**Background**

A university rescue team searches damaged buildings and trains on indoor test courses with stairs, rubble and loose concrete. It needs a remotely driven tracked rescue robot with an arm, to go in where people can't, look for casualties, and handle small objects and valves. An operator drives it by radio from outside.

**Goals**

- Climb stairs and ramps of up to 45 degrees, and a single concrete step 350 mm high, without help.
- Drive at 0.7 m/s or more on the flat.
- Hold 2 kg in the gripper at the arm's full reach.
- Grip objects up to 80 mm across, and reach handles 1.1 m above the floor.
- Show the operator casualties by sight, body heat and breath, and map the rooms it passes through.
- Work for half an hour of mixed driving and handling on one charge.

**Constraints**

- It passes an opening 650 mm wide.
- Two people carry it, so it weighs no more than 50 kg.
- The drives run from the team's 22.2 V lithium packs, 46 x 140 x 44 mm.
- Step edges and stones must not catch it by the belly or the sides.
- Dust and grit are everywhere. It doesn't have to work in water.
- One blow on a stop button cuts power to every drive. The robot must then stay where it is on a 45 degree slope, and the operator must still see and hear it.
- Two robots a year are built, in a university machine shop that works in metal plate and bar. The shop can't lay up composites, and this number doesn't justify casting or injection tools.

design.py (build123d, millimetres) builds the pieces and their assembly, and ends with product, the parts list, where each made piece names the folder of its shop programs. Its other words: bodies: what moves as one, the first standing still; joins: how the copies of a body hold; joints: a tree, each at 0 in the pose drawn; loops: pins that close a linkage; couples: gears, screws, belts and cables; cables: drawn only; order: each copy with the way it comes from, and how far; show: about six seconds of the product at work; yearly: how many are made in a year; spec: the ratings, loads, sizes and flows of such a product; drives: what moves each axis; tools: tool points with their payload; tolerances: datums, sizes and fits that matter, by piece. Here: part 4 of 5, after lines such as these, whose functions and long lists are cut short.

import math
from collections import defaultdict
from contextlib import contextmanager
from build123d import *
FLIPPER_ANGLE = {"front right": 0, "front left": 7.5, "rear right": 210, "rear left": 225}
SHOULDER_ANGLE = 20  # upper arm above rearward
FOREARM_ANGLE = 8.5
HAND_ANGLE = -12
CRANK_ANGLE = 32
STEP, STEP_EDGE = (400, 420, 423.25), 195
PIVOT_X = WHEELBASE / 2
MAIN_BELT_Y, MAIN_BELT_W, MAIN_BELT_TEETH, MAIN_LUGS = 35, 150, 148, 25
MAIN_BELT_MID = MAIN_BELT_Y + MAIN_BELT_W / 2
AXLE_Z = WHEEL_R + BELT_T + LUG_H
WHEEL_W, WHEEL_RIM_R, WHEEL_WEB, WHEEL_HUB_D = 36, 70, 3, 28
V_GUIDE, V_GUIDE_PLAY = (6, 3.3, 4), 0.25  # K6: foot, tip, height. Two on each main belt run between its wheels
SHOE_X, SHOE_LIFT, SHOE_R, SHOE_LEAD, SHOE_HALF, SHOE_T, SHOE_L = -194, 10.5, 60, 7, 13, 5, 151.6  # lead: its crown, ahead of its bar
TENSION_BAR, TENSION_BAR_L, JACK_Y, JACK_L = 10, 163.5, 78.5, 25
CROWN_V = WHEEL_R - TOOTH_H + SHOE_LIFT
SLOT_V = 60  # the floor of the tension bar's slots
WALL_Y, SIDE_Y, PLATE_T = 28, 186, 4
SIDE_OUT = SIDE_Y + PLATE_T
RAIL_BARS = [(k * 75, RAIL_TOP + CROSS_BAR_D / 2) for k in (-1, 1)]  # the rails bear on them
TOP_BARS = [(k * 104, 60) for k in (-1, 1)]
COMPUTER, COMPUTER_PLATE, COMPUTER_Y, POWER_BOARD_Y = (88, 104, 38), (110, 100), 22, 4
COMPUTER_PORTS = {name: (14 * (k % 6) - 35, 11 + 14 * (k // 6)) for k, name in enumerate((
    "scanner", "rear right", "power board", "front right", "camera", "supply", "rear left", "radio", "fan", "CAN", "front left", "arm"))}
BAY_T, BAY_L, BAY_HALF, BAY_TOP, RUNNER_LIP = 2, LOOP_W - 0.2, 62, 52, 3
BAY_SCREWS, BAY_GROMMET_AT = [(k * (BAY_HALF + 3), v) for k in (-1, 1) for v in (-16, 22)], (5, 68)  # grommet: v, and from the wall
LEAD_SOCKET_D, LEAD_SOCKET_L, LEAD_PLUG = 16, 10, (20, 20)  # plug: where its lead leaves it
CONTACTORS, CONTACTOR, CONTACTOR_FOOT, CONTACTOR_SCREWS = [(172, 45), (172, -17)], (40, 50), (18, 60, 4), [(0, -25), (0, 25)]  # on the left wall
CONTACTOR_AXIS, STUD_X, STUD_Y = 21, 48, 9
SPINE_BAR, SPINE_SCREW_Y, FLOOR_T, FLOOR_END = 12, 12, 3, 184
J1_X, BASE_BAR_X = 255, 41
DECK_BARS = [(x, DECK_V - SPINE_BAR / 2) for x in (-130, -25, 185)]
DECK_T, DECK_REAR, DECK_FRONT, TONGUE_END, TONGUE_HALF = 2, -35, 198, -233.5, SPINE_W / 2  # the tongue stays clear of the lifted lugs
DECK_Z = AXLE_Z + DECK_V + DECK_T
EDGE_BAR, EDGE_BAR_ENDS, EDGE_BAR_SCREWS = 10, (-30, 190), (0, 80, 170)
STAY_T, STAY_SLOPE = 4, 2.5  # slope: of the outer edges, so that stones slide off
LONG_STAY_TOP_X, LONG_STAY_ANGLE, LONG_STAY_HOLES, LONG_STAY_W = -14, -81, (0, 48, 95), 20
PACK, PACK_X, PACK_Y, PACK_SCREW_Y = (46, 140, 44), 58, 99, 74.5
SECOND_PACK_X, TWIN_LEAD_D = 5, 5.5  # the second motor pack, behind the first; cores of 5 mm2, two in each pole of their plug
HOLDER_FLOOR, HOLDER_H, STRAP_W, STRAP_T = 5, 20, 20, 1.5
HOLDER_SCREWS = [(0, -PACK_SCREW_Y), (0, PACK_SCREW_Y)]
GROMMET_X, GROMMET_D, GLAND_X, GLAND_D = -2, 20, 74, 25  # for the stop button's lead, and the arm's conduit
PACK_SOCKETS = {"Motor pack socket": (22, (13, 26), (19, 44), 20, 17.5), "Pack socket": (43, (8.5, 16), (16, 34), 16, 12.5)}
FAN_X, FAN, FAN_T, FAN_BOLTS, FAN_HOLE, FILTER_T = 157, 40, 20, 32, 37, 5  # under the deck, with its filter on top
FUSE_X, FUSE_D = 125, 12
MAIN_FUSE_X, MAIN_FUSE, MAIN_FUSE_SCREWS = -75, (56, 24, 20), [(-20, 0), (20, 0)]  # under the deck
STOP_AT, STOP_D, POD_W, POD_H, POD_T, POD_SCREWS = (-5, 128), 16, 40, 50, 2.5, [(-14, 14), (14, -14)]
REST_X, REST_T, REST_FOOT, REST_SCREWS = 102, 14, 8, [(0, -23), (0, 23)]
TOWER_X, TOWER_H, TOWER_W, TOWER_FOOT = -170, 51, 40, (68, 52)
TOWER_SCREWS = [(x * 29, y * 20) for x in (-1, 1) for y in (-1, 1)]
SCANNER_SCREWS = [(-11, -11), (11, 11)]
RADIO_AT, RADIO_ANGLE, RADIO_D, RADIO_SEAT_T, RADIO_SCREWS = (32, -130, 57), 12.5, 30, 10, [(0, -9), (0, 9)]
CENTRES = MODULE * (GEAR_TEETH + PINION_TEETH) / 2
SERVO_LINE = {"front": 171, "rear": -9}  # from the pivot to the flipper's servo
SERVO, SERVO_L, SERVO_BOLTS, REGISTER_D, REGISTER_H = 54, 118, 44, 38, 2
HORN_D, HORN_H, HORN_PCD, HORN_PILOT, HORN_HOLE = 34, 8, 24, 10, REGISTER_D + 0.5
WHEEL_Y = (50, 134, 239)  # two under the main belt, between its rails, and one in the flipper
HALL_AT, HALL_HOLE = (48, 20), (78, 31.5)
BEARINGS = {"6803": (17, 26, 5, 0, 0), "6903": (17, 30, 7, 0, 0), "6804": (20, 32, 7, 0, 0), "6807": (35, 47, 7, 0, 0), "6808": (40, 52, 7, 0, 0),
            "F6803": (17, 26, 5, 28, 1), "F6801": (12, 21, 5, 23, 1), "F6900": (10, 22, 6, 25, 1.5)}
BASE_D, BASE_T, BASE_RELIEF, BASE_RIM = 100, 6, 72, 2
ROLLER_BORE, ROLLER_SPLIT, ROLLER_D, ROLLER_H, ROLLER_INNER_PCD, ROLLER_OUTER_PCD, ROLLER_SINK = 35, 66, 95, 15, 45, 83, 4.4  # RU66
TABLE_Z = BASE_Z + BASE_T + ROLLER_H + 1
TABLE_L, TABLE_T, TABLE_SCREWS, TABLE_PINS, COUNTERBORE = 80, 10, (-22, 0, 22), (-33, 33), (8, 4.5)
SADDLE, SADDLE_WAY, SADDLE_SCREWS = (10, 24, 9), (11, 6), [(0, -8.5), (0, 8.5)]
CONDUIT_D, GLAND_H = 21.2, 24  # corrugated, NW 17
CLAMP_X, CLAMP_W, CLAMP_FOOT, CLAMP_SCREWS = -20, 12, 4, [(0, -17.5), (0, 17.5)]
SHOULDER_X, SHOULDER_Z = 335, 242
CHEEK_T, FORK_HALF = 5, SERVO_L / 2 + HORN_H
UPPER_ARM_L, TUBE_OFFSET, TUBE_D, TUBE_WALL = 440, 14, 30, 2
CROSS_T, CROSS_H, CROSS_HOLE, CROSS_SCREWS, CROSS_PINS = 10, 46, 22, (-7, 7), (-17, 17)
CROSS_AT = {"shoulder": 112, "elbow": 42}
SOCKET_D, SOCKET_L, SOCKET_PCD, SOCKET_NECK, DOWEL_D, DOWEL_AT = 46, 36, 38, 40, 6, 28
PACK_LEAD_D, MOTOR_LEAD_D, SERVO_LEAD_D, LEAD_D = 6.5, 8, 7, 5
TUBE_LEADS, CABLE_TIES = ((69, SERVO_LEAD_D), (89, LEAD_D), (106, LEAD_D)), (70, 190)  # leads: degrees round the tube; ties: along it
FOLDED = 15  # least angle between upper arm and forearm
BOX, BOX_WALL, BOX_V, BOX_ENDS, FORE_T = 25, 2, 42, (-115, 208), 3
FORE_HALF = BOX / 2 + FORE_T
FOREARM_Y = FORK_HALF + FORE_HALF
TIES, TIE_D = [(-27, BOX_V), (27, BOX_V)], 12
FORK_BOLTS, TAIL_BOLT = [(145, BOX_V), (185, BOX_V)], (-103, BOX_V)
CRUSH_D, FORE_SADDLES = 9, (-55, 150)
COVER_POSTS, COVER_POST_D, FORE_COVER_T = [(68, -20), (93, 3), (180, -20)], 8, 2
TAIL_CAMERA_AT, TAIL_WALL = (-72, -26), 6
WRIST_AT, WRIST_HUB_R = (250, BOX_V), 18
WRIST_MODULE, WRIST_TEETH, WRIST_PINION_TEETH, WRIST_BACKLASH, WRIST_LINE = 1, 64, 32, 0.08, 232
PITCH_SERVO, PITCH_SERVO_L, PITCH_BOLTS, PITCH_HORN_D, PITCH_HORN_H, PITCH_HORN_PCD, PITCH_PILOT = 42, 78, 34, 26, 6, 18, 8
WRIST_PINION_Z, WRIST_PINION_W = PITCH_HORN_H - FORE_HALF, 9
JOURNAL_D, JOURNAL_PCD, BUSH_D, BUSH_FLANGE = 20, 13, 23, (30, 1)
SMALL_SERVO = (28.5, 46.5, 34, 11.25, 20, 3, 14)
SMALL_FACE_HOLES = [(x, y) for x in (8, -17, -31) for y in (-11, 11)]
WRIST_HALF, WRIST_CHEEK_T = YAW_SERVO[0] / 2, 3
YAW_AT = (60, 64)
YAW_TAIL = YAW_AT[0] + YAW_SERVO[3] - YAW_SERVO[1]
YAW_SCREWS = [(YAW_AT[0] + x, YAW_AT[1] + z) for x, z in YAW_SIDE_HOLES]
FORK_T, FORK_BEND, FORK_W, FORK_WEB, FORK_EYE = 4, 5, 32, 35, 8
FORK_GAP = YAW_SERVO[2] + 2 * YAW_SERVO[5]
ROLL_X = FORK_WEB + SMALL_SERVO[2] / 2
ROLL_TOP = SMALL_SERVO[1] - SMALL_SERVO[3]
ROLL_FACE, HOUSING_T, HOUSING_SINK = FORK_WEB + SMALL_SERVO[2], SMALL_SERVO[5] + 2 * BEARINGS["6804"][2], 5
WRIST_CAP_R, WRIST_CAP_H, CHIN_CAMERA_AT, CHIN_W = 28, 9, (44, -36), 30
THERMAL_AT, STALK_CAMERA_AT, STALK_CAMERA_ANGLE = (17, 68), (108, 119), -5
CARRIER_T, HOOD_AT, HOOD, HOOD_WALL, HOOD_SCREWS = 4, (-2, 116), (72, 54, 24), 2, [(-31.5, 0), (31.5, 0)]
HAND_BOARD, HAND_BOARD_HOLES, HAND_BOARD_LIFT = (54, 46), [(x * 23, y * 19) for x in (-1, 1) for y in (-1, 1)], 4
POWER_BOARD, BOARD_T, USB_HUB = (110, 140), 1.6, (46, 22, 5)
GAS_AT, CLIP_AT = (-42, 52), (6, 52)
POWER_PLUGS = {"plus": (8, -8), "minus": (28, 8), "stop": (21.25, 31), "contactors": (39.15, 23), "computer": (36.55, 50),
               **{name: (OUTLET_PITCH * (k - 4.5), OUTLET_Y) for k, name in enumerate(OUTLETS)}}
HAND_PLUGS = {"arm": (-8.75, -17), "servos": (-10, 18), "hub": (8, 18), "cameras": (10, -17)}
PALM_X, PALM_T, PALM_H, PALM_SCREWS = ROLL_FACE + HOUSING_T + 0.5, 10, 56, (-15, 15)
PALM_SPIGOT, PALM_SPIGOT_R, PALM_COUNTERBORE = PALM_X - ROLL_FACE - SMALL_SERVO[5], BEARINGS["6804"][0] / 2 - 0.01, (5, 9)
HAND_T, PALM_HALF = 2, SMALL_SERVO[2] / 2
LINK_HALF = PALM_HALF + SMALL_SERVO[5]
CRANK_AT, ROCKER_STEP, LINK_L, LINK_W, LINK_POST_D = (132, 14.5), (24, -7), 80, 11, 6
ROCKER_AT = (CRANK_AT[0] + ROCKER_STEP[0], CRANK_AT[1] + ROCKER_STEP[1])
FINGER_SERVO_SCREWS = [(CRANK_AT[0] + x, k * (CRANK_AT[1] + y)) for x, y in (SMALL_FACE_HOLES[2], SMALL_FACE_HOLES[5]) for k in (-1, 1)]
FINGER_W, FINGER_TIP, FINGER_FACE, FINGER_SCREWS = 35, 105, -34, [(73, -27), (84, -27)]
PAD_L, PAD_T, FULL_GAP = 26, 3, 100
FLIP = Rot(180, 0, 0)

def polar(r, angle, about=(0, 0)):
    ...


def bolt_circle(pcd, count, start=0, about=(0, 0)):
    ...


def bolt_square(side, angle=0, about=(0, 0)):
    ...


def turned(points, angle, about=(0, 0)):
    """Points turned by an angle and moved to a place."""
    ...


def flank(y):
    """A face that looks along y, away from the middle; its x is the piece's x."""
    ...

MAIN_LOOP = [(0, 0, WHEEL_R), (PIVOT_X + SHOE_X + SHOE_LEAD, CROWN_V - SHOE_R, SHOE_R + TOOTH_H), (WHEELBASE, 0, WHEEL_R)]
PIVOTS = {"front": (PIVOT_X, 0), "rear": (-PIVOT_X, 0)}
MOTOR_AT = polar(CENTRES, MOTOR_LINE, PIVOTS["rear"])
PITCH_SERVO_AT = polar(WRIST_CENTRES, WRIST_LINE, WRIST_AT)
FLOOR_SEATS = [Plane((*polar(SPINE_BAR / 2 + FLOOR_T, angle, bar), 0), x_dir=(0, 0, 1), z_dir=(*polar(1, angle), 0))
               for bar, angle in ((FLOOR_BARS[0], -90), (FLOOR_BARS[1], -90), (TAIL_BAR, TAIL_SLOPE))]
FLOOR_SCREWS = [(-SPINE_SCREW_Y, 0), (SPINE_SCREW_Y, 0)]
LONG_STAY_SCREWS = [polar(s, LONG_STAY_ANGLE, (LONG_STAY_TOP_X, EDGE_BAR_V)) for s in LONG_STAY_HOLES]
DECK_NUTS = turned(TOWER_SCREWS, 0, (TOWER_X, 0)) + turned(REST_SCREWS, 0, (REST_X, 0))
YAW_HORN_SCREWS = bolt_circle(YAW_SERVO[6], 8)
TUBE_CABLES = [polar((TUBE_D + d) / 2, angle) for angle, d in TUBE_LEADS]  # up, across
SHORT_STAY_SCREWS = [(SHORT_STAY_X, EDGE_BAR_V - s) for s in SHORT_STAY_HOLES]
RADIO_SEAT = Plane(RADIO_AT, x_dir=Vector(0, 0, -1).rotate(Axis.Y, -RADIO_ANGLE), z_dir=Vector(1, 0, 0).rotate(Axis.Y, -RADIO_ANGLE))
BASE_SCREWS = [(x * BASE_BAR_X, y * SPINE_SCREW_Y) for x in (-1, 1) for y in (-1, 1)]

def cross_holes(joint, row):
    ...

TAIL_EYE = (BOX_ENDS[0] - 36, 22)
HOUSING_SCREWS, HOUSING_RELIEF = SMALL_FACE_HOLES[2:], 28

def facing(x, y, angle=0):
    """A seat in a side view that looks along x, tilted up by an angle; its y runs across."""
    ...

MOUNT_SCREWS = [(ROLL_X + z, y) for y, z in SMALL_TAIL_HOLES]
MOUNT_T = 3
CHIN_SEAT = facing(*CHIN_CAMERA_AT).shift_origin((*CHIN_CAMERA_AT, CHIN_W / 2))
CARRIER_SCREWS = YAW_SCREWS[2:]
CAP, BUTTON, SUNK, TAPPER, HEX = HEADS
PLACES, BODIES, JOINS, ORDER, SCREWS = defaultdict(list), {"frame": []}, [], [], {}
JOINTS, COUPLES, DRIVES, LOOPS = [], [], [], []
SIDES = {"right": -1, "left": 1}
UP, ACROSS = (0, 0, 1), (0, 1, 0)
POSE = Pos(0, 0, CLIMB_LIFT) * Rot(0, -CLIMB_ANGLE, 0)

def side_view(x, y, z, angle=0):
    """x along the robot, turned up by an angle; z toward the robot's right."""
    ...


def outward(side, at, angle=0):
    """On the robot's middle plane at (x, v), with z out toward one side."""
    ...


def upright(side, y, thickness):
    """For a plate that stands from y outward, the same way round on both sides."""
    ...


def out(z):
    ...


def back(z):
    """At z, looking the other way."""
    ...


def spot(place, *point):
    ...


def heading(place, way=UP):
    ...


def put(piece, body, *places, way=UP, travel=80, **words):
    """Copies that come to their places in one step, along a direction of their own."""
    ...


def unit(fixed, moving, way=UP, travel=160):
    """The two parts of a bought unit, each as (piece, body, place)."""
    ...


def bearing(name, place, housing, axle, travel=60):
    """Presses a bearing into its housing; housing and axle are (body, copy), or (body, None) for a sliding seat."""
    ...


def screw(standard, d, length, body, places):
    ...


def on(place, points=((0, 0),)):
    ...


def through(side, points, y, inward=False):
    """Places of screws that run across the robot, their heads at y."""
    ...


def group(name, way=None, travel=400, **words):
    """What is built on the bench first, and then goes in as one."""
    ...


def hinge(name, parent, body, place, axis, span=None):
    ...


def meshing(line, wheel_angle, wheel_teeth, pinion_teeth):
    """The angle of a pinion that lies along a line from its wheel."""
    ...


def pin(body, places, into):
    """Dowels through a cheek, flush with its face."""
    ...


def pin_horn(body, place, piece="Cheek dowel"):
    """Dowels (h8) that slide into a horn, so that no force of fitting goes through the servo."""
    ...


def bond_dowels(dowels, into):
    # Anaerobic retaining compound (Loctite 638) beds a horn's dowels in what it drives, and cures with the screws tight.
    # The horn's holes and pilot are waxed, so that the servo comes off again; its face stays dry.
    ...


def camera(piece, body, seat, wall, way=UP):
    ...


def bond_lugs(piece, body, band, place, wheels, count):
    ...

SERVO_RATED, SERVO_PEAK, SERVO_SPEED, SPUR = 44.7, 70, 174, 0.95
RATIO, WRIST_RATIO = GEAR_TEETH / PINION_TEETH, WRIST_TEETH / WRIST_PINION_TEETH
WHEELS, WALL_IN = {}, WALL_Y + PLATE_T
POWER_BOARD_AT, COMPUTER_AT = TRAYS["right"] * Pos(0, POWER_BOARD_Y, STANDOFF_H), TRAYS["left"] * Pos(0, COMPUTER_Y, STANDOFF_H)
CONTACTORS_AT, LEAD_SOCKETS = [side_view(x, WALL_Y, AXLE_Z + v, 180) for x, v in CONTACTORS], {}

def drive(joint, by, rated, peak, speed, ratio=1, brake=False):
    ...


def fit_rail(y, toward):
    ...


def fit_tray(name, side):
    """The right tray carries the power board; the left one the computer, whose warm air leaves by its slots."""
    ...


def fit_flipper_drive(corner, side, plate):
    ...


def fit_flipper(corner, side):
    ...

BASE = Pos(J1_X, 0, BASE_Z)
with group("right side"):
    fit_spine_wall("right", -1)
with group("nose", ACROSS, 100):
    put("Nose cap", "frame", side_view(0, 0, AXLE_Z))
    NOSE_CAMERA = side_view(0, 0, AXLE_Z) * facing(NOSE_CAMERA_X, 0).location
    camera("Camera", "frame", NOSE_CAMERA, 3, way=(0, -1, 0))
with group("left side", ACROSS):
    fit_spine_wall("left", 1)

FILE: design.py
for seat in FLOOR_SEATS:
    screw(SUNK, 4, 12, "frame", on(side_view(0, 0, AXLE_Z) * seat.location, FLOOR_SCREWS))
with group("base", UP, 200):
    put("Turret base", "frame", BASE)
    J1_SERVO = unit(("Servo case", "frame", BASE * Rot(0, 0, 180)), ("Servo horn", "turret", BASE), way=(0, 0, -1))
    screw(SUNK, 4, 12, "frame", on(BASE * out(BASE_T - 1), bolt_square(SERVO_BOLTS)))
screw(SUNK, 4, 12, "frame", on(BASE * out(BASE_T), BASE_SCREWS))

for name, side in SIDES.items():
    with group(f"{name} belt", (0, side, 0)):
        loop = side_view(-PIVOT_X, side * (MAIN_BELT_Y + MAIN_BELT_W / 2), AXLE_Z)
        band = put("Main belt", "frame", loop)
        bond_lugs("Main lug", "frame", band, loop, MAIN_LOOP, MAIN_LUGS)
    shoe = Pos(SHOE_X, side * MAIN_BELT_MID, AXLE_Z + CROWN_V - SHOE_T)
    with group(f"{name} tensioner", path=[heading(POSE, way) for way in ((0, 0, -V_GUIDE[2]), (0, side * 200, 0))]):
        bar = put("Tension bar", "frame", shoe)
        JOINS.append([put("Tension shoe", "frame", shoe), bar, "glue"])
    for end, pivot in PIVOTS.items():  # the outer wheels shut the belt's guides in
        put("Track wheel", f"{end} {name} shaft", outward(side, pivot) * out(WHEEL_Y[1]), travel=200)
        put("Outer spacer", f"{end} {name} shaft", outward(side, pivot) * out(WHEEL_Y[1] + WHEEL_W), travel=160)
    COUPLES.append({"follows": f"{name} idler", "drive": f"{name} track", "between": [WHEELS[f"front {name} shaft"], WHEELS[f"rear {name} shaft"]], "belt": band})
    with group(f"{name} side plate", (0, side, 0)):
        plate = put("Side plate", "frame", upright(side, SIDE_Y, PLATE_T))
        fit_rail(side * SIDE_Y, -side)
        for end in PIVOTS:
            fit_flipper_drive(f"{end} {name}", side, plate)
    screw(BUTTON, 5, 12, "frame", through(side, RAIL_BARS + TOP_BARS, SIDE_OUT))
    put("Jack screw", "frame", *on(Pos(SHOE_X, side * MAIN_BELT_MID, AXLE_Z + SLOT_V + JACK_L), [(0, -JACK_Y), (0, JACK_Y)]), travel=60)
    fit_tray(name, side)

# ---------------------------------------------------------------- deck
DECK = out(DECK_Z)
TOWER = DECK * Pos(TOWER_X, 0)
RADIO = TOWER * RADIO_SEAT.location
POD = DECK * Pos(*STOP_AT)
FAN_AT = DECK * Pos(FAN_X, 0) * back(-DECK_T)
HOLDERS = {**{name: DECK * Pos(PACK_X, side * PACK_Y) for name, side in SIDES.items()}, "second": DECK * Pos(SECOND_PACK_X, -PACK_Y)}
with group("deck", UP, 200):
    deck = put("Deck", "frame", DECK * out(-DECK_T))
    JOINS.extend([one, deck, "press"] for one in put("Clinch nut", "frame", *(at * back(-DECK_T) for at in on(DECK, DECK_NUTS)), travel=20))
    put("Edge bar", "frame", *on(DECK * out(EDGE_BAR / 2), [(0, k * (SIDE_OUT - EDGE_BAR / 2)) for k in (-1, 1)]))
    screw(BUTTON, 4, 10, "frame", on(DECK * back(-DECK_T), [(x, k * (SIDE_OUT - EDGE_BAR / 2)) for x in EDGE_BAR_SCREWS for k in (-1, 1)]))
    JOINS.append([put("Grommet", "frame", DECK * Pos(GROMMET_X, 0)), deck, "snap"])
    for piece, (x, *_, ears) in PACK_SOCKETS.items():
        put(piece, "frame", DECK * Pos(x, 0))
        screw(BUTTON, 3, 10, "frame", on(DECK * out(3), [(x, -ears), (x, ears)]))
        put("Lock nut M3", "frame", *on(DECK * back(-DECK_T), [(x, -ears), (x, ears)]), travel=20)
    put("Fan", "frame", FAN_AT)
    put("Fan filter", "frame", DECK * Pos(FAN_X, 0))
    screw(BUTTON, 3, 35, "frame", on(DECK * Pos(FAN_X, 0, FILTER_T), bolt_square(FAN_BOLTS)))
    put("Lock nut M3", "frame", *on(FAN_AT * out(FAN_T), bolt_square(FAN_BOLTS)), travel=20)
    put("Fuse holder", "frame", DECK * Pos(FUSE_X, 0))
    put("Fuse holder nut", "frame", DECK * Pos(FUSE_X, 0) * back(-DECK_T))
    put("Main fuse", "frame", DECK * Pos(MAIN_FUSE_X, 0) * back(-DECK_T))
    screw(BUTTON, 3, 8, "frame", on(DECK * Pos(MAIN_FUSE_X, 0), MAIN_FUSE_SCREWS))
    put("Conduit gland", "frame", DECK * Pos(GLAND_X, 0))
    put("Gland nut", "frame", DECK * Pos(GLAND_X, 0) * back(-DECK_T))
    with group("stop pod", UP, 100):
        put("Stop pod", "frame", POD)
        put("Stop button", "frame", POD * out(POD_H))
        put("Stop button nut", "frame", POD * back(POD_H - POD_T))
    screw(TAPPER, 2.9, 9.5, "frame", [at * FLIP for at in on(POD * out(-DECK_T), POD_SCREWS)])
    put("Arm rest", "frame", DECK * Pos(REST_X, 0))
    screw(BUTTON, 3, 12, "frame", on(DECK * Pos(REST_X, 0, REST_FOOT), REST_SCREWS))
    for name, holder in HOLDERS.items():
        tray = put("Pack holder", "frame", holder)
        screw(TAPPER, 2.9, 9.5, "frame", on(holder * back(-DECK_T), HOLDER_SCREWS))
        pack = put("Computer pack" if name == "left" else "Motor pack", "frame", holder * out(HOLDER_FLOOR))
        strap = put("Strap", "frame", holder, in_place="tied")
        JOINS.extend([[strap, pack, "tie"], [strap, tray, "tie"]])
    with group("tower", UP, 200):
        put("Tower", "frame", TOWER)
        put("Scanner", "frame", TOWER * out(TOWER_H))
        screw(BUTTON, 3, 8, "frame", [at * FLIP for at in on(TOWER * out(TOWER_H - 4), SCANNER_SCREWS)])
        put("Radio", "frame", RADIO)
        screw(BUTTON, 3, 16, "frame", on(RADIO * back(-RADIO_SEAT_T), RADIO_SCREWS))
    screw(BUTTON, 3, 8, "frame", on(TOWER * out(4), TOWER_SCREWS))
screw(BUTTON, 4, 10, "frame", on(DECK, [(x, k * SPINE_SCREW_Y) for x, _ in DECK_BARS for k in (-1, 1)]))
for name, side in SIDES.items():
    put("Long stay", "frame", outward(side, LONG_STAY_SCREWS[0], LONG_STAY_ANGLE) * out(SIDE_OUT))
    put("Short stay", "frame", outward(side, SHORT_STAY_SCREWS[0], -90) * out(SIDE_OUT))
    screw(BUTTON, 4, 8, "frame", through(side, LONG_STAY_SCREWS + SHORT_STAY_SCREWS, SIDE_OUT + STAY_T))
    for end in PIVOTS:
        fit_flipper(f"{end} {name}", side)

# ---------------------------------------------------------------- turret and upper arm
ELBOW_X, ELBOW_Z = polar(UPPER_ARM_L, 180 - SHOULDER_ANGLE, (SHOULDER_X, SHOULDER_Z))
TABLE = Pos(J1_X, 0, TABLE_Z)
TURRET = side_view(J1_X, 0, TABLE_Z + TABLE_T / 2)
SHOULDER = side_view(SHOULDER_X, 0, SHOULDER_Z)
ARM_ENDS = {"shoulder": side_view(SHOULDER_X, 0, SHOULDER_Z, 180 - SHOULDER_ANGLE) * FLIP, "elbow": side_view(ELBOW_X, 0, ELBOW_Z, -SHOULDER_ANGLE)}
SOCKETS = {joint: at * facing(CROSS_AT[joint] + CROSS_T, TUBE_OFFSET).location for joint, at in ARM_ENDS.items()}
ARM_SERVOS = {"shoulder": side_view(SHOULDER_X, -SERVO_L / 2, SHOULDER_Z, 90 - SHOULDER_ANGLE), "elbow": side_view(ELBOW_X, -SERVO_L / 2, ELBOW_Z, -SHOULDER_ANGLE)}
FOREARM = side_view(ELBOW_X, -FOREARM_Y, ELBOW_Z, FOREARM_ANGLE)
HORNS = {"shoulder": ("turret", SHOULDER * out(SERVO_L / 2)), "elbow": ("forearm", FOREARM * out(-FORE_HALF - HORN_H))}

dowels = pin_horn("turret", BASE)
unit(("Roller ring outer", "frame", BASE * out(BASE_T)), ("Roller ring inner", "turret", BASE * out(BASE_T)))
screw(CAP, 4, 16, "frame", on(BASE * out(BASE_T + ROLLER_H - ROLLER_SINK), bolt_circle(ROLLER_OUTER_PCD, 8)))
table = put("Turntable", "turret", TABLE)
bond_dowels(dowels, table)
screw(CAP, 4, 16, "turret", on(TABLE * out(TABLE_T - COUNTERBORE[1]), bolt_circle(ROLLER_INNER_PCD, 8, 22.5)))
screw(CAP, 4, 25, "turret", on(TABLE * out(TABLE_T - COUNTERBORE[1]), bolt_circle(HORN_PCD, 6)))
CLAMP = TABLE * Pos(CLAMP_X, 0, TABLE_T)
put("Conduit clamp", "turret", CLAMP)
screw(BUTTON, 3, 12, "turret", on(CLAMP * out(CLAMP_FOOT), CLAMP_SCREWS))
drive_cheek = put("Turret drive cheek", "turret", TURRET * out(FORK_HALF))
pin("turret", on(TURRET * out(FORK_HALF + CHEEK_T), [(x, 0) for x in TABLE_PINS]), table)
screw(BUTTON, 5, 12, "turret", on(TURRET * out(FORK_HALF + CHEEK_T), [(x, 0) for x in TABLE_SCREWS]))
hinge("base", "frame", "turret", TABLE, UP, (-170, 170))
drive("base", J1_SERVO, SERVO_RATED, SERVO_PEAK, SERVO_SPEED)

with group("upper arm", ACROSS):
    tube = put("Arm tube", "upper arm", SOCKETS["shoulder"])
    for joint, at in ARM_ENDS.items():
        socket = put("Tube socket", "upper arm", SOCKETS[joint], way=(0, 0, -1))
        dowel = put("Dowel", "upper arm", SOCKETS[joint] * Pos(0, SOCKET_NECK / 2, DOWEL_AT) * Rot(90, 0, 0))
        JOINS.extend([[socket, tube, "glue"], [dowel, socket, "press"]])
        plate = put("Cross plate", "upper arm", SOCKETS[joint] * out(-CROSS_T), way=(0, 0, -1))
        screw(CAP, 4, 20, "upper arm", on(SOCKETS[joint] * back(-CROSS_T), bolt_circle(SOCKET_PCD, 4, 45)))
        with group(f"{joint} servo", heading(at, (-1, 0, 0)), 160):
            by = unit(("Servo case", "upper arm", ARM_SERVOS[joint]), ("Servo horn", *HORNS[joint]))
            put(f"{joint.capitalize()} cheek", "upper arm", at * out(SERVO_L / 2))
            put(f"{joint.capitalize()} cheek", "upper arm", at * out(-SERVO_L / 2 - CHEEK_T), way=(0, 0, -1))
            for face in (out(SERVO_L / 2 + CHEEK_T), back(-SERVO_L / 2 - CHEEK_T)):
                screw(BUTTON, 4, 12, "upper arm", on(at * face, bolt_square(SERVO_BOLTS)))
        for face in (out(SERVO_L / 2 + CHEEK_T), back(-SERVO_L / 2 - CHEEK_T)):
            pin("upper arm", [point * face for point in on(at, cross_holes(joint, CROSS_PINS))], plate)
            screw(BUTTON, 4, 12, "upper arm", [point * face for point in on(at, cross_holes(joint, CROSS_SCREWS))])
        drive(joint, by, SERVO_RATED, SERVO_PEAK, SERVO_SPEED)
    JOINS.extend([one, tube, "tie"] for one in put("Cable tie", "upper arm", *(SOCKETS["shoulder"] * out(z) for z in CABLE_TIES), in_place="tied"))
bond_dowels(pin_horn(*HORNS["shoulder"]), drive_cheek)
screw(BUTTON, 4, 12, "turret", on(SHOULDER * out(FORK_HALF + CHEEK_T), bolt_circle(HORN_PCD, 6)))
IDLER_SEAT = out(-FORK_HALF - CHEEK_T + BEARINGS["F6801"][4])
put("Idler spacer", "upper arm", SHOULDER * back(-SERVO_L / 2), travel=40)
with group("turret idler", ACROSS, 100):
    cheek = put("Turret idler cheek", "turret", TURRET * out(-FORK_HALF - CHEEK_T))
    bearing("F6801", SHOULDER * IDLER_SEAT, ("turret", cheek), ("upper arm", None))
pin("turret", on(TURRET * back(-FORK_HALF - CHEEK_T), [(x, 0) for x in TABLE_PINS]), table)
screw(BUTTON, 5, 12, "turret", on(TURRET * back(-FORK_HALF - CHEEK_T), [(x, 0) for x in TABLE_SCREWS]))
# Over the deck the upper arm stops on its rest; it goes down to level with the turret turned aside
hinge("shoulder", "turret", "upper arm", SHOULDER, ACROSS, (-SHOULDER_ANGLE, 180 - SHOULDER_ANGLE))

# ---------------------------------------------------------------- forearm
WRIST_X, WRIST_Z = turned([WRIST_AT], FOREARM_ANGLE, (ELBOW_X, ELBOW_Z))[0]
WRIST = side_view(WRIST_X, -FOREARM_Y, WRIST_Z, HAND_ANGLE)
PITCH_CASE = FOREARM * Pos(*PITCH_SERVO_AT, -FORE_HALF) * Rot(0, 0, WRIST_LINE)
PITCH_HORN = FOREARM * Pos(*PITCH_SERVO_AT, -FORE_HALF) * Rot(0, 0, meshing(WRIST_LINE, HAND_ANGLE - FOREARM_ANGLE, WRIST_TEETH, WRIST_PINION_TEETH))
ELBOW = FOREARM * out(-FOREARM_Y)
TAIL_CAMERA = FOREARM * facing(*TAIL_CAMERA_AT, 180).location
dowels = pin_horn(*HORNS["elbow"])
with group("forearm", (0, -1, 0), 200):
    forearm_plate = put("Forearm plate", "forearm", FOREARM * out(-FORE_HALF))
    JOINS.append([put("Wrist bush", "forearm", FOREARM * Pos(*WRIST_AT, -FORE_HALF)), forearm_plate, "press"])
    by = unit(("Pitch servo case", "forearm", PITCH_CASE), ("Pitch servo horn", "wrist pinion", PITCH_HORN), way=(0, 0, -1))
    screw(BUTTON, 3, 8, "forearm", on(PITCH_CASE * out(FORE_T), bolt_square(PITCH_BOLTS)))
    pinion = put("Wrist pinion", "wrist pinion", PITCH_HORN * out(PITCH_HORN_H))
    screw(CAP, 3, 16, "wrist pinion", on(PITCH_HORN * out(PITCH_HORN_H + WRIST_PINION_W), bolt_circle(PITCH_HORN_PCD, 4)))
    gear = put("Wrist gear", "wrist", WRIST)
    put("Cover post", "forearm", *on(FOREARM * out(-BOX / 2), COVER_POSTS))
    screw(BUTTON, 4, 8, "forearm", [at * back(-FORE_HALF) for at in on(FOREARM, COVER_POSTS)])
    put("Forearm tube", "forearm", FOREARM * Pos(0, BOX_V))
    put("Crush sleeve", "forearm", *on(FOREARM * out(BOX_WALL - BOX / 2), TIES + FORK_BOLTS), travel=40)
    for u in FORE_SADDLES:
        saddle = FOREARM * Pos(u, BOX_V) * flank(BOX / 2).location
        put("Cable saddle", "forearm", saddle)
        screw(TAPPER, 2.9, 13, "forearm", on(saddle * out(SADDLE[2]), SADDLE_SCREWS))
    with group("wrist plate", (0, -1, 0), 60):
        plate = put("Wrist plate", "forearm", FOREARM * out(BOX / 2))
        JOINS.append([put("Wrist bush", "forearm", FOREARM * Pos(*WRIST_AT) * back(FORE_HALF)), plate, "press"])
    screw(BUTTON, 5, 40, "forearm", on(FOREARM * out(FORE_HALF), FORK_BOLTS))
    put("Lock nut M5", "forearm", *(at * back(-FORE_HALF) for at in on(FOREARM, FORK_BOLTS)), travel=20)
    put("Forearm cover", "forearm", FOREARM * out(BOX / 2))
    screw(BUTTON, 4, 8, "forearm", on(FOREARM * out(BOX / 2 + FORE_COVER_T), COVER_POSTS))
    put("Elbow tie", "forearm", *(at * back(-FORE_HALF) for at in on(FOREARM, TIES)), travel=160)
    screw(BUTTON, 5, 40, "forearm", on(FOREARM * out(BOX / 2), TIES))
    with group("tail", heading(FOREARM, (-1, 0, 0)), 100):
        put("Tail bracket", "forearm", FOREARM)
        camera("Tail camera", "forearm", TAIL_CAMERA, TAIL_WALL, way=ACROSS)
    screw(BUTTON, 4, 30, "forearm", on(FOREARM * out(BOX / 2), [TAIL_BOLT]))
    put("Lock nut M4", "forearm", FOREARM * Pos(*TAIL_BOLT) * back(-BOX / 2), travel=20)
bond_dowels(dowels, forearm_plate)
screw(BUTTON, 4, 10, "forearm", on(FOREARM * out(-BOX / 2), bolt_circle(HORN_PCD, 6)))
put("Idler spacer", "upper arm", ELBOW * back(-SERVO_L / 2), travel=40)
with group("elbow idler", ACROSS, 100):
    cheek = put("Elbow idler cheek", "forearm", ELBOW * out(-FORK_HALF - CHEEK_T))
    bearing("F6801", ELBOW * IDLER_SEAT, ("forearm", cheek), ("upper arm", None))
screw(BUTTON, 5, 16, "forearm", [at * back(-FORK_HALF - CHEEK_T) for at in on(ELBOW, TIES)])
ELBOW_OPEN = SHOULDER_ANGLE + FOREARM_ANGLE
hinge("elbow", "upper arm", "forearm", ELBOW, (0, -1, 0), (FOLDED - ELBOW_OPEN, FOLDED + 170 - ELBOW_OPEN))
hinge("wrist pitch", "forearm", "wrist", WRIST, (0, -1, 0), (FOREARM_ANGLE - HAND_ANGLE - 90, FOREARM_ANGLE - HAND_ANGLE + 90))
hinge("wrist pinion", "forearm", "wrist pinion", PITCH_HORN, (0, -1, 0))
COUPLES.append({"follows": "wrist pinion", "drive": "wrist pitch", "ratio": -WRIST_RATIO, "between": [pinion, gear]})
drive("wrist pitch", by, 5.1, 9, 174, WRIST_RATIO)

# ---------------------------------------------------------------- wrist
HAND = WRIST * Pos(*YAW_AT)
YAW = HAND * Rot(-90, 0, 0)
ROLL = HAND * facing(ROLL_X, 0).location * Rot(0, 0, 180)
THERMAL = HAND * facing(*THERMAL_AT).location
STALK_CAMERA = HAND * facing(*STALK_CAMERA_AT, STALK_CAMERA_ANGLE).location
CARRIER = WRIST * out(WRIST_HALF + WRIST_CHEEK_T)
CHIN_CAMERA = CARRIER * CHIN_SEAT.location
EAR = FORK_GAP / 2 + FORK_T
put("Wrist cheek", "wrist", WRIST * out(WRIST_HALF))
screw(BUTTON, 3, 10, "wrist", on(CARRIER, bolt_circle(JOURNAL_PCD, 4, 45)))
with group("wrist cap", (0, -1, 0), 60):
    put("Wrist cap", "wrist", CARRIER)
    camera("Camera", "wrist", CHIN_CAMERA, MOUNT_T)
screw(BUTTON, 4, 20, "wrist", on(CARRIER * out(WRIST_CAP_H)))
with group("yaw fork", heading(HAND, (1, 0, 0)), 120):
    put("Yaw fork", "fork", YAW)
    ROLL_SERVO = unit(("Small servo case", "fork", ROLL), ("Small servo output", "hand", ROLL))
    screw(BUTTON, 2.5, 8, "fork", [at * back(-PALM_HALF - FORK_T) for at in on(ROLL, SMALL_FACE_HOLES[:4])])
    with group("roll housing", heading(ROLL), 40):
        housing = put("Roll housing", "fork", ROLL * out(PALM_HALF))
        for k in range(2):
            bearing("6804", ROLL * out(LINK_HALF + k * BEARINGS["6804"][2]), ("fork", housing), ("hand", None))
    screw(CAP, 2.5, 16, "fork", on(ROLL * out(PALM_HALF + HOUSING_T - HOUSING_SINK), HOUSING_SCREWS))
    YAW_DRIVE = unit(("Yaw servo case", "wrist", YAW), ("Yaw servo output", "fork", YAW), way=(-1, 0, 0))
    for face in (out(EAR), back(-EAR)):
        screw(BUTTON, 2.5, 8, "fork", on(YAW * face, YAW_HORN_SCREWS))
    with group("sensor mount", heading(YAW), 60):
        put("Sensor mount", "fork", HAND)
        camera("Camera", "fork", STALK_CAMERA, MOUNT_T)
    screw(BUTTON, 2.5, 8, "fork", on(YAW * out(ROLL_TOP + MOUNT_T), MOUNT_SCREWS))
    camera("Thermal camera", "fork", THERMAL, MOUNT_T, way=ACROSS)
screw(BUTTON, 2.5, 8, "wrist", on(CARRIER, YAW_SCREWS[:2]))
put("Wrist cheek", "wrist", WRIST * out(-WRIST_HALF - WRIST_CHEEK_T), way=(0, 0, -1))
FAR_CHEEK = back(-WRIST_HALF - WRIST_CHEEK_T)
screw(BUTTON, 3, 10, "wrist", on(WRIST * FAR_CHEEK, bolt_circle(JOURNAL_PCD, 4, 45)))
screw(BUTTON, 2.5, 8, "wrist", [at * FAR_CHEEK for at in on(WRIST, YAW_SCREWS)])
HOOD_SEAT = CARRIER * Pos(*HOOD_AT, CARRIER_T)
GAS_SENSOR = CARRIER * Pos(*GAS_AT, CARRIER_T)
with group("hand electronics", (0, -1, 0), 100):
    put("Board carrier", "wrist", CARRIER)
    put("Hand board", "wrist", HOOD_SEAT * out(HAND_BOARD_LIFT))
    screw(TAPPER, 2.2, 6.5, "wrist", on(HOOD_SEAT * out(HAND_BOARD_LIFT + BOARD_T), HAND_BOARD_HOLES))
    with group("hood", (0, -1, 0), 60):
        hood = put("Board hood", "wrist", HOOD_SEAT)
        JOINS.append([put("USB hub", "wrist", HOOD_SEAT * back(HOOD[2] - HOOD_WALL)), hood, "glue"])
    screw(TAPPER, 2.2, 9.5, "wrist", on(HOOD_SEAT * back(-CARRIER_T), HOOD_SCREWS))
    camera("Gas sensor", "wrist", GAS_SENSOR, CARRIER_T)
screw(BUTTON, 2.5, 12, "wrist", on(CARRIER * out(CARRIER_T), CARRIER_SCREWS))
hinge("wrist yaw", "wrist", "fork", YAW, heading(YAW), (-90, 90))
hinge("wrist roll", "fork", "hand", ROLL, heading(ROLL), (-180, 180))
# The small servos bear half their stall torque for a task's length. With the hand upright and yawed fully aside, 2 kg at 292 from
# the axis and the hand itself ask 6.8 N m of the yaw servo. The fingers grip with 22 N, 43 N at stall.
drive("wrist yaw", YAW_DRIVE, 7.5, 15, 120)
drive("wrist roll", ROLL_SERVO, 1.7, 3.3, 186)

# ---------------------------------------------------------------- hand
PALM = HAND * facing(PALM_X, 0).location
SHUT_RISE = PAD_T - FINGER_FACE - CRANK_AT[1]
CRANK_RANGE = [round(math.degrees(math.asin((SHUT_RISE + half) / LINK_L)) - CRANK_ANGLE, 1) for half in (0.1, FULL_GAP / 2)]
FINGERS = {"upper": HAND, "lower": HAND * FLIP}


def pair(piece, body, place, half):
    """Two flat copies, one on each side of a width."""
    put(piece, body, place * out(half), travel=30)
    put(piece, body, place * out(-half - HAND_T), way=(0, 0, -1), travel=30)


def screw_pair(d, length, body, place, points, half):
    for face in (out(half + HAND_T), back(-half - HAND_T)):
        screw(BUTTON, d, length, body, [at * face for at in on(place, points)])


put("Palm", "hand", PALM)
screw(CAP, 2.5, 20, "hand", on(PALM * out(PALM_T - PALM_COUNTERBORE[1]), bolt_circle(SMALL_SERVO[6], 4, 45)))
CRANKS = {name: at * Pos(*CRANK_AT) * Rot(0, 0, CRANK_ANGLE) for name, at in FINGERS.items()}
with group("finger servos", heading(PALM), 100):
    put("Palm plate", "hand", HAND * out(-PALM_HALF - HAND_T))
    for name, at in FINGERS.items():
        by = unit(("Small servo case", "hand", at * Pos(*CRANK_AT)), ("Small servo output", f"{name} crank", CRANKS[name]), way=UP if name == "upper" else (0, 0, -1))
        drive(f"{name} finger", by, 1.7, 3.3, 186)
    put("Palm plate", "hand", HAND * out(PALM_HALF))
    screw_pair(2.5, 6, "hand", HAND, FINGER_SERVO_SCREWS, PALM_HALF)
screw_pair(3, 8, "hand", HAND, [(PALM_X + PALM_T / 2, v) for v in PALM_SCREWS], PALM_HALF)
for name, at in FINGERS.items():
    crank, rocker = CRANKS[name], at * Pos(*ROCKER_AT) * Rot(0, 0, CRANK_ANGLE)
    finger = at * Pos(*polar(LINK_L, CRANK_ANGLE, CRANK_AT))
    put("Link post", f"{name} rocker", rocker * out(-LINK_HALF))
    pair("Rocker link", f"{name} rocker", rocker, LINK_HALF)
    pair("Crank link", f"{name} crank", crank, LINK_HALF)
    screw_pair(2.5, 6, f"{name} crank", crank, bolt_circle(SMALL_SERVO[6], 4, 45), LINK_HALF)
    with group(f"{name} finger", heading(at, (0.5, 0.866, 0)), 80):
        tip = put("Finger tip", f"{name} finger", finger)
        JOINS.append([put("Finger pad", f"{name} finger", finger * Pos(FINGER_TIP - 1 - PAD_L / 2, FINGER_FACE) * Rot(90, 0, 0), travel=20), tip, "glue"])
        pair("Finger plate", f"{name} finger", finger, FINGER_W / 2)
        screw_pair(3, 8, f"{name} finger", finger, FINGER_SCREWS, FINGER_W / 2)
        put("Link post", f"{name} crank", finger * out(-LINK_HALF))
        put("Link post", f"{name} rocker", finger * Pos(*ROCKER_STEP, -LINK_HALF))
    screw_pair(3, 8, f"{name} crank", crank, [(LINK_L, 0)], LINK_HALF)
    screw_pair(3, 8, f"{name} rocker", rocker, [(0, 0), (LINK_L, 0)], LINK_HALF)
    hinge(f"{name} finger", "hand", f"{name} crank", crank, heading(at), CRANK_RANGE)
    hinge(f"{name} knuckle", f"{name} crank", f"{name} finger", finger, heading(at))
    hinge(f"{name} rocker", "hand", f"{name} rocker", rocker, heading(at))
    LOOPS.append({"between": [f"{name} finger", f"{name} rocker"], "at": spot(POSE * finger, *ROCKER_STEP, 0), "axis": heading(POSE * at)})

put("Step", "frame", POSE.inverse() * Pos(STEP_EDGE, 0, 0), way=(0, 0, -1))


# ================================================================ cables
def cable(d, finish, *stations):
    """Stations are (body, place, point, ...); the cable runs smoothly through all their points."""
    path = [(body, Vector(*spot(POSE * place, *point))) for body, place, *points in stations for point in points]
    ways = [(path[min(k + 1, len(path) - 1)][1] - at).normalized() if k == 0 else (at - path[k - 1][1]).normalized() if k == len(path) - 1
            else ((path[k + 1][1] - at).normalized() + (at - path[k - 1][1]).normalized()).normalized() for k, (_, at) in enumerate(path)]
    return {"d": d, "finish": finish, "through": [[body, list(at), [round(v, 3) for v in way]] for (body, at), way in zip(path, ways)]}


def fixed(*points):
    return "frame", Location(), *points


def plug(name, rise=14, across=0):
    """Out of a socket of the power board."""
    return "frame", POWER_BOARD_AT * Pos(*POWER_PLUGS[name], BOARD_T), (0, across, 0), (0, across, rise)


def window(side, x, z):
    """From the spine into a bay."""
    return fixed(*((x, side * y, z) for y in (WALL_Y - 4, WALL_IN + 4)))


def grommet(side):
    """Out of a bay, toward its track motor."""
    v, y = BAY_GROMMET_AT
    return fixed(*((-BAY_HALF - x, side * (WALL_IN + y), AXLE_Z + v) for x in (-5, 3)))


def stud(k, up):
    """Off a contactor's upper or lower stud."""
    return "frame", CONTACTORS_AT[k], *((STUD_X + x, -up * STUD_Y, CONTACTOR_AXIS) for x in (0, 4))


def lead_plug(corner, across=0):
    """Into the plug of a flipper's socket, inside the bay."""
    return "frame", LEAD_SOCKETS[corner], *((LEAD_PLUG[0] + x, 0, LEAD_PLUG[1] + across) for x in (6, 0))


def lead_socket(corner, across):
    """Out of that socket's back, outside the bay."""
    return "frame", LEAD_SOCKETS[corner], *((across, 0, -LEAD_SOCKET_L - z) for z in (0, 4))


def in_conduit(a=0, b=0):
    """Up through the gland, in an arch over the deck, and through the clamp on the turntable."""
    arch = ((67, 9, 257), (64, 65, 310), (90, 138, 303), (129, 156, 267), (161, 127, 234), (175, 38, 227), (196, 12, 227))
    return (fixed(*((GLAND_X + a, b, DECK_Z + z) for z in (0, GLAND_H - 4, GLAND_H)), *((x + a, y, z + b) for x, y, z in arch)),
            ("turret", CLAMP, *((x, a, CONDUIT_D / 2 + b) for x in (-10, -6, 4, 8))))


def to_conduit(a, b):
    return fixed((69 + a, b, 129), (GLAND_X + a, b, DECK_Z - 24)), *in_conduit(a, b)


def port(body, case, k, side=SERVO, length=SERVO_L, lead=14):
    """Into one of a servo's two bus sockets."""
    return body, case * Pos(side / 2, 8 * k, 16 - length), (lead, 0, 0), (-4, 0, 0)


def socket(joint, k):
    return "upper arm", ARM_SERVOS[joint], (SERVO / 2 - 2, 8 * k, 16 - SERVO_L)


def up_the_arm(k):
    """A loop between the turret's cheeks and one over the shoulder; then under the upper arm's two cable ties."""
    up = TUBE_CABLES[k][0]
    return (("turret", CLAMP, *((x - up, y + up, z) for x, y, z in ((32, 5, 8), (51, 37, 6), (59, 48, 24), (57, 39, 44), (48, -20, 51)))),
            ("upper arm", ARM_ENDS["shoulder"], *((x, y + up, z) for x, y, z in ((38, 47, -30), (-3, 50, -27), (-13, 52, -2), (7, 59, 19), (72, 54, 6), (125, 44, 12), (143, 33, 23)))),
            ("upper arm", SOCKETS["shoulder"], *((*TUBE_CABLES[k], z + off) for z in CABLE_TIES for off in (-14, -8, 8, 14))))


def along_box(r, z):
    """Under the forearm's two saddles."""
    return "forearm", FOREARM, *((u + off, BOX_V + BOX / 2 + r, z) for u in FORE_SADDLES for off in (-10, 0, 10))


def leaving(station):
    return *station[:2], *reversed(station[2:])


def flipper_servo(corner):
    """From its socket into the servo; both stand on the side plate."""
    end, name = corner.split()
    side, ahead = SIDES[name], 1 if end == "front" else -1
    way = {"front": ((88, 157, 104), (95, 142, 101), (87, 108, 99), (95, 92, 101)), "rear": ((89, 156, 104), (96, 140, 99), (86, 108, 86), (93, 93, 80))}[end]
    return (lead_socket(corner, 2), fixed(*((ahead * x, side * y, z) for x, y, z in way)),
            port("frame", outward(side, polar(CENTRES, SERVO_LINE[end], PIVOTS[end]), SERVO_LINE[end]) * out(SIDE_Y), -side, lead=3))


def hall_lead(corner):
    """From the Hall switch, under the gear, through the side plate and along the servo to the same socket."""
    end, name = corner.split()
    line = side_view(PIVOTS[end][0], 0, AXLE_Z, SERVO_LINE[end])
    points = [(HALL_AT[0] + 8, HALL_AT[1], 191.5), (66, 25, 192), (74, 29.5, 192.5), (*HALL_HOLE, 188), (*HALL_HOLE, 182), (79, 29, 165), (134, 33, 168)]
    return ("frame", line, *((x, v, -SIDES[name] * y) for x, v, y in points)), leaving(lead_socket(corner, -4))


def computer_port(name, lead=16):
    x, z = COMPUTER_PORTS[name]
    return "frame", COMPUTER_AT * Pos(x, -COMPUTER[1] / 2, z), (0, -lead, 0), (0, 4, 0)


MOTOR_SOCKET_X, COMPUTER_SOCKET_X = (x for x, *_ in PACK_SOCKETS.values())
SHEATH, RED, THIN, BOARD_TOP = "black rubber", "red rubber", "#2c4a78 plastic", HOOD_SEAT * out(HAND_BOARD_LIFT + BOARD_T)
J1_CASE, CRANK_LINE = BASE * Rot(0, 0, 180), HAND * Pos(CRANK_AT[0], 0)
PITCH_PORTS = [port("forearm", PITCH_CASE, k, PITCH_SERVO, PITCH_SERVO_L) for k in (-1, 1)]

# Rails:
#   22.2 V, 60 A   two motor packs in parallel (182 A each) > QS8 in the deck (110 A, 180 A peak) > 70 A main fuse > 10 mm2 > two 100 A contactors in series
#                  > M5 terminal of the power board > a fuse for each outlet. All peaks at once are 160 A, which plug and contactors
#                  bear, and either contactor breaks. A relay first charges the drives through 4.7 ohm, so that no contact closes on an
#                  empty capacitor. One lead carries the coils and their fused feed. The frame is tied to minus at one of the board's screws.
#   14.8 V, 3 A    computer pack > XT60 > 4 A fuse in the deck > computer, which feeds radio, scanner and fan (12 V), body camera and
#                  Hall switches (5 V), and the hand board by two cores of the arm's USB lead. Each rail is switched off at its pack's plug.
#   5 V, 1.5 A     hand board's converter, from the 14.8 V rail > USB hub > four cameras and the gas sensor; they stay on in a stop.
# Drives:
#   track motors   10 A, 26 A peak by the driver's limit: a 20 A fuse, an XT30 and a motor driver each (CAN from the computer); phases, encoder and brake in
#                  one cable. The driver's brake output holds the brake off, so it falls in when the supply goes.
#   large servos   flippers, base, shoulder, elbow: 9.3 A, 15 A peak, driver and encoder built in. Each has a 15 A fuse, an XT30, a bus
#                  plug and a lead of its own (2 x 1.5 mm2 and the RS-485 pair); each flipper's Hall switch goes to the computer.
#                  A flipper's two leads part at its socket, 20 behind the hatch, so that the side plate comes off with all it carries.
#   wrist          a 5 A fuse and 2 x 0.5 mm2 with the pair to the pitch servo (1.5 A), and on to the hand board; behind its 4 A fuse
#                  yaw, roll and fingers, which take 2.9 A at their rating. Their minus meets the computer's only at the power board.
#   fan            0.2 A from the computer. It blows 3 l/s of filtered air down the spine, past the left driver and through the
#                  computer, and out by the tray's slots: their 35 W warm it by 10 K.
# Stopping:
#   A lost link or a hung computer stops all motion by the drives' bus watchdogs, powered and holding; a low pack stows the arm first.
#   The stop button and the remote stop drop both contactors: the tracks' brakes fall in, and after 55 ms a relay shorts the rail. Each servo,
#   which has no brake, then brakes on its own winding whatever the others do: the hand, held out with 2 kg, sinks at 0.3 m/s.
#   Each contactor has its own output, and is tried alone at every start, so that a welded one is found.
# Leads to a tray are 250 longer than drawn and lie folded in the closed bay, so that it draws out
CABLES = [
    *(cable(TWIN_LEAD_D, finish, fixed(*((MOTOR_SOCKET_X + k * x, y, z) for x, y, z in way))) for k in (-1, 1) for finish, way in (
        (RED, ((22, -29, 236), (18, -23, 236), (11, -15, 232), (2.8, -6, DECK_Z + 20))),
        (SHEATH, ((31, -29, 236), (23, -17, 239), (11, -3, 234), (2.8, 6, DECK_Z + 20))))),
    cable(PACK_LEAD_D, RED, fixed((MOTOR_SOCKET_X, -6, DECK_Z - 10), (12, -8, 172), (-5, -8, 164), (-32, -4, 172), (MAIN_FUSE_X + MAIN_FUSE[0] / 2, 0, 180))),
    cable(PACK_LEAD_D, RED, fixed((MAIN_FUSE_X - 20, 0, DECK_Z - DECK_T - MAIN_FUSE[2]), (-90, 2, 156), (-60, 9, 134), (20, 19, 138), (76, 16, 142)), leaving(stud(0, 1))),
    cable(PACK_LEAD_D, RED, stud(0, -1), fixed((105, 7, 117), (100, 7, 104), (105, 7, 90)), leaving(stud(1, 1))),
    cable(PACK_LEAD_D, RED, stud(1, -1), fixed((62, 5, 60), (36, -5, 66)), window(-1, 28, 72), fixed((29, -50, 78), (23, -75, 95), (1, -94, 93)), leaving(plug("plus"))),
    cable(PACK_LEAD_D, SHEATH, fixed((MOTOR_SOCKET_X, 6, DECK_Z - 10), (18, 7, 156), (-8, 8, 111), (-21, -10, 94)), window(-1, -28, 92),
          fixed((-22, -62, 95), (-25, -96, 102), (-27, -115, 91)), leaving(plug("minus"))),
    cable(LEAD_D, SHEATH, plug("contactors"), fixed((-36, -128, 92), (-14, -104, 107), (32, -68, 104)), leaving(window(-1, 31, 93)), fixed((39, -10, 101), (88, -13, 131)),
          ("frame", CONTACTORS_AT[0], (STUD_X, 0, CONTACTOR_AXIS + 14), (STUD_X - 8, 0, CONTACTOR_AXIS + 14))),
    cable(3, SHEATH, ("frame", CONTACTORS_AT[0], (30, CONTACTOR[0] / 2, CONTACTOR_AXIS)), ("frame", CONTACTORS_AT[1], (30, -CONTACTOR[0] / 2, CONTACTOR_AXIS))),
    cable(4, SHEATH, fixed((PACK_X - 4, 29, 230), (52, 15, 234), (49, 5, 229), (COMPUTER_SOCKET_X, 0, DECK_Z + 16))),
    cable(4, SHEATH, fixed((COMPUTER_SOCKET_X, 0, DECK_Z - 10), (53, 7, 172), (76, 16, 166), (104, 8, 171), (FUSE_X - 5, 0, 174))),
    cable(4, SHEATH, fixed((FUSE_X, 0, DECK_Z - 26), (117, -2, 156), (100, 0, 134), (82, 9, 88), (48, 10, 70)), window(1, 38, 68), computer_port("supply")),
    cable(3, SHEATH, ("frame", FAN_AT, (-FAN / 2, -10, 14)), fixed((124, 16, 174), (96, 25, 150), (63, 16, 106), (27, 13, 91)), window(1, 20, 90), fixed((9, 52, 91)), computer_port("fan", 8)),

    cable(3, SHEATH, ("frame", POD, (0, 0, POD_H - 27), (0, -3, 10), (0, -14, 2.5), (0, -26, 2)), fixed((-4, 44, 199), (-3, 16, 203), (GROMMET_X, 3, 201), (GROMMET_X, 0, 190), (-4, 22, 168), (5, -12, 104)),
          window(-1, 19, 90), fixed((4, -61, 105), (14, -120, 91), (-6, -144, 88), (-18, -145, 81)), leaving(plug("stop"))),
    cable(4, THIN, plug("computer"), fixed((-40, -150, 87), (-48, -100, 86), (-47, -58, 84)), leaving(window(-1, -42, 80)), fixed((-34, -1, 75)), window(1, -26, 74), computer_port("power board", 10)),
    cable(6, SHEATH, plug("right driver"), fixed((-5, -71, 95), (-4, -71, 110), (-2, -64, 120), (0, -50, 126))),
    cable(6, SHEATH, plug("left driver", 10), fixed((8, -52, 79)), leaving(window(-1, 18, 85)), window(1, 18, 86), fixed((8, 60, 88), (1, 67, 99), (-3, 64, 113), (-2, 50, 127))),
    cable(3, THIN, leaving(computer_port("CAN", 8)), fixed((11, 64, 86), (18, 63, 106), (16, 58, 114), (12, 50, 117))),
    cable(3, THIN, fixed((22, 50, 116), (24, 59, 107), (26, 59, 95)), leaving(window(1, 28, 78)), window(-1, 19, 68), fixed((13, -54, 86), (23, -55, 106), (22, -50, 116))),
    *(cable(MOTOR_LEAD_D, SHEATH, fixed((-22, side * 50, 122), (-22, side * 76, 114), (-41, side * 97, 100)), grommet(side),
            fixed((-103, side * 107, 93), (-125, side * 152, 116), (MOTOR_AT[0] + 19, side * 168, AXLE_Z + MOTOR_AT[1] - 6))) for side in SIDES.values()),
    cable(SERVO_LEAD_D, SHEATH, plug("rear right"), fixed((-44, -65, 105), (-46, -90, 120), (-42, -121, 111)), lead_plug("rear right")),
    cable(SERVO_LEAD_D, SHEATH, plug("front right"), fixed((-13, -69, 96), (0, -92, 116), (31, -118, 112)), lead_plug("front right")),
    cable(SERVO_LEAD_D, SHEATH, plug("rear left", 10), fixed((-33, -52, 81)), leaving(window(-1, -35, 90)), window(1, -39, 84), fixed((-43, 63, 98), (-45, 93, 116), (-41, 124, 109)), lead_plug("rear left")),
    cable(SERVO_LEAD_D, SHEATH, plug("front left", 10), fixed((-22, -53, 79)), leaving(window(-1, -22, 88)), fixed((-14, -10, 84), (26, 4, 79)), window(1, 37, 84), fixed((28, 78, 98)), lead_plug("front left")),
    *(cable(SERVO_LEAD_D, SHEATH, *flipper_servo(corner)) for corner in FLIPPER_ANGLE),
    cable(SERVO_LEAD_D, SHEATH, plug("base", 6), fixed((41, -52, 77)), leaving(window(-1, 42, 85)), fixed((53, -5, 85), (88, 2, 83), (134, -19, 82), (182, -18, 82)), port("frame", J1_CASE, 1)),
    *(cable(2, SHEATH, *hall_lead(corner)) for corner in FLIPPER_ANGLE),
    cable(2, SHEATH, leaving(lead_plug("front left", -5)), fixed((48, 90, 101), (43, 62, 92), (26, 62, 84)), computer_port("front left", 8)),
    cable(2, SHEATH, leaving(lead_plug("rear left", -5)), fixed((-52, 116, 92), (-53, 90, 84), (-50, 63, 84), (-40, 62, 82)), computer_port("rear left", 8)),
    cable(2, SHEATH, leaving(lead_plug("front right", -5)), fixed((50, -90, 90), (49, -50, 74)), leaving(window(-1, 42, 71)), window(1, 19, 72), computer_port("front right")),
    cable(2, SHEATH, leaving(lead_plug("rear right", -5)), fixed((-53, -108, 86), (-49, -50, 74)), leaving(window(-1, -41, 72)), window(1, -23, 67), computer_port("rear right")),
    cable(3, SHEATH, ("frame", NOSE_CAMERA, (0, 12, 8), (0, 19, 8)), fixed((298, -21, 66), (284, -19, 48), (215, -16, 48), (150, -14, 50), (56, -4, 54), (30, 6, 62)), window(1, 26, 66), computer_port("camera")),
    # From the tower, over the gear case.
    cable(4, SHEATH, ("frame", TOWER, (0, 0, TOWER_H), (-3, 3, 20), (-3, 3, -2)), fixed((-158, 9, 179), (-130, 17, 176), (-108, 19, 156), (-92, 14, 104), (-62, 4, 72), (-40, 10, 68)),
          window(1, -35, 68), computer_port("scanner")),
    cable(4, THIN, ("frame", RADIO, (15, 0, 16), (24, 0, 13)), ("frame", TOWER, (38, -122, 31), (21, -102, 34), (14, -78, 28), (9, -50, 19), (26, -28, 16), (34, -10, 22), (24, 0, 24), (8, 0, 14), (3, -1, -2)),
          fixed((-154, 3, 179), (-130, 11, 176), (-107, 13, 156), (-84, 12, 112), (-38, 4, 93)), window(1, -25, 86), computer_port("radio")),
    # Up the arm. Four leads, 15 across together, cross the base joint in a stiff corrugated conduit of 17 bore, held at both ends: its arch
    # is 510 long, where the base's whole range needs 490, and stands 30 or more above the lugs. Each further joint has a loop.
    cable(CONDUIT_D, "black plastic", *in_conduit()),
    cable(SERVO_LEAD_D, SHEATH, plug("shoulder", 10), fixed((35, -52, 82)), leaving(window(-1, 36, 90)), fixed((44, -5, 98)), *to_conduit(-3.5, 0),
          ("turret", CLAMP, (20, -9, 8), (35, -37, 6), (46, -46, 20), (54, -36, 36), (53, 17, 42)),
          ("upper arm", ARM_ENDS["shoulder"], (41, 44, 30), (10, 50, 26), (-3, 43, 31), (-8, 32, 39)), socket("shoulder", -1)),
    cable(SERVO_LEAD_D, SHEATH, plug("elbow", 10), fixed((23, -51, 84)), leaving(window(-1, 25, 91)), fixed((46, 6, 95)), *to_conduit(3.5, 0), *up_the_arm(0),
          ("upper arm", ARM_ENDS["elbow"], (92, 15, -22), (71, 12, -29), (54, 14, -32), (42, 14, -35), (31, 11, -39)), socket("elbow", 1)),
    cable(LEAD_D, SHEATH, plug("wrist"), fixed((17, -51, 81)), leaving(window(-1, 24, 83)), fixed((30, 7, 99)), *to_conduit(0, 5), *up_the_arm(2),
          ("upper arm", ARM_ENDS["elbow"], (99, 5, -17), (78, -7, -15), (56, -20, 4), (44, -29, 46), (44, -46, 74)),
          ("forearm", FOREARM, (0, -80, 2), (14, -92, 6), (40, -66, 2), (46, -28, 0), (62, -12, 0), (93, -9, 0), (126, -8, -6), (146, -12, -26), (176, -34, -66)), PITCH_PORTS[0]),
    cable(LEAD_D, SHEATH, leaving(PITCH_PORTS[1]), ("forearm", FOREARM, (206, -50, -30), (200, -42, 34), (214, 30, 44)), ("wrist", CARRIER, (-4, 30, 16), (CLIP_AT[0], 45, 10.5), (CLIP_AT[0], 60, 10.5)),
          ("wrist", BOARD_TOP, (-10, -32, 10), (HAND_PLUGS["arm"][0], HAND_PLUGS["arm"][1] - 4, 9), (*HAND_PLUGS["arm"], 0))),
    cable(LEAD_D, SHEATH, leaving(computer_port("arm")), leaving(window(1, 41, 79)), fixed((49, 2, 86)), *to_conduit(0, -5), *up_the_arm(1),
          ("upper arm", ARM_ENDS["elbow"], (90, 6, -20), (66, -22, -20), (48, -56, -12), (-6, -76, 24)),
          ("forearm", FOREARM, (-70, -58, -30), (-136, 0, -32), (*TAIL_EYE, -12), (*TAIL_EYE, 12), (-138, 46, 26), (-104, 62, 10)), along_box(2.5, 2.5),
          ("wrist", WRIST, (-62, 44, 6), (-60, 104, 8), (-54, 168, 12), (-34, 202, 28)), ("wrist", HOOD_SEAT, (-14, 62, 19), (-10, 28, 17.5), (-10, 11, 19))),
    cable(2, RED, ("wrist", HOOD_SEAT, (-10, 22, 17), (-6, 14, 15.5), (4, -6, 15.5), (9, -15, 14)), ("wrist", BOARD_TOP, (*HAND_PLUGS["cameras"], 0))),
    cable(3, SHEATH, ("forearm", TAIL_CAMERA, (0, -12.5, 10), (-2, -20, 10)), ("forearm", FOREARM, (-90, 20, -22), (-92, 50, -20), (-80, 59, -9)), along_box(1.5, -3),
          ("wrist", WRIST, (-62, 46, 0), (-62, 104, 2), (-58, 164, 6), (-40, 194, 20)), ("wrist", HOOD_SEAT, (-17, 56, 10), (-12, 28, 13), (-16, 11, 18.5))),
    cable(4, "#5a2c26 rubber", ("wrist", BOARD_TOP, (*HAND_PLUGS["servos"], 0), (-10, 20, 6), (-10, 34, 3)), ("wrist", WRIST, (-12, 164, 20), (-12, 150, 2), (-6, 96, 0), (4, 76, 0), (YAW_TAIL, 72, 0))),
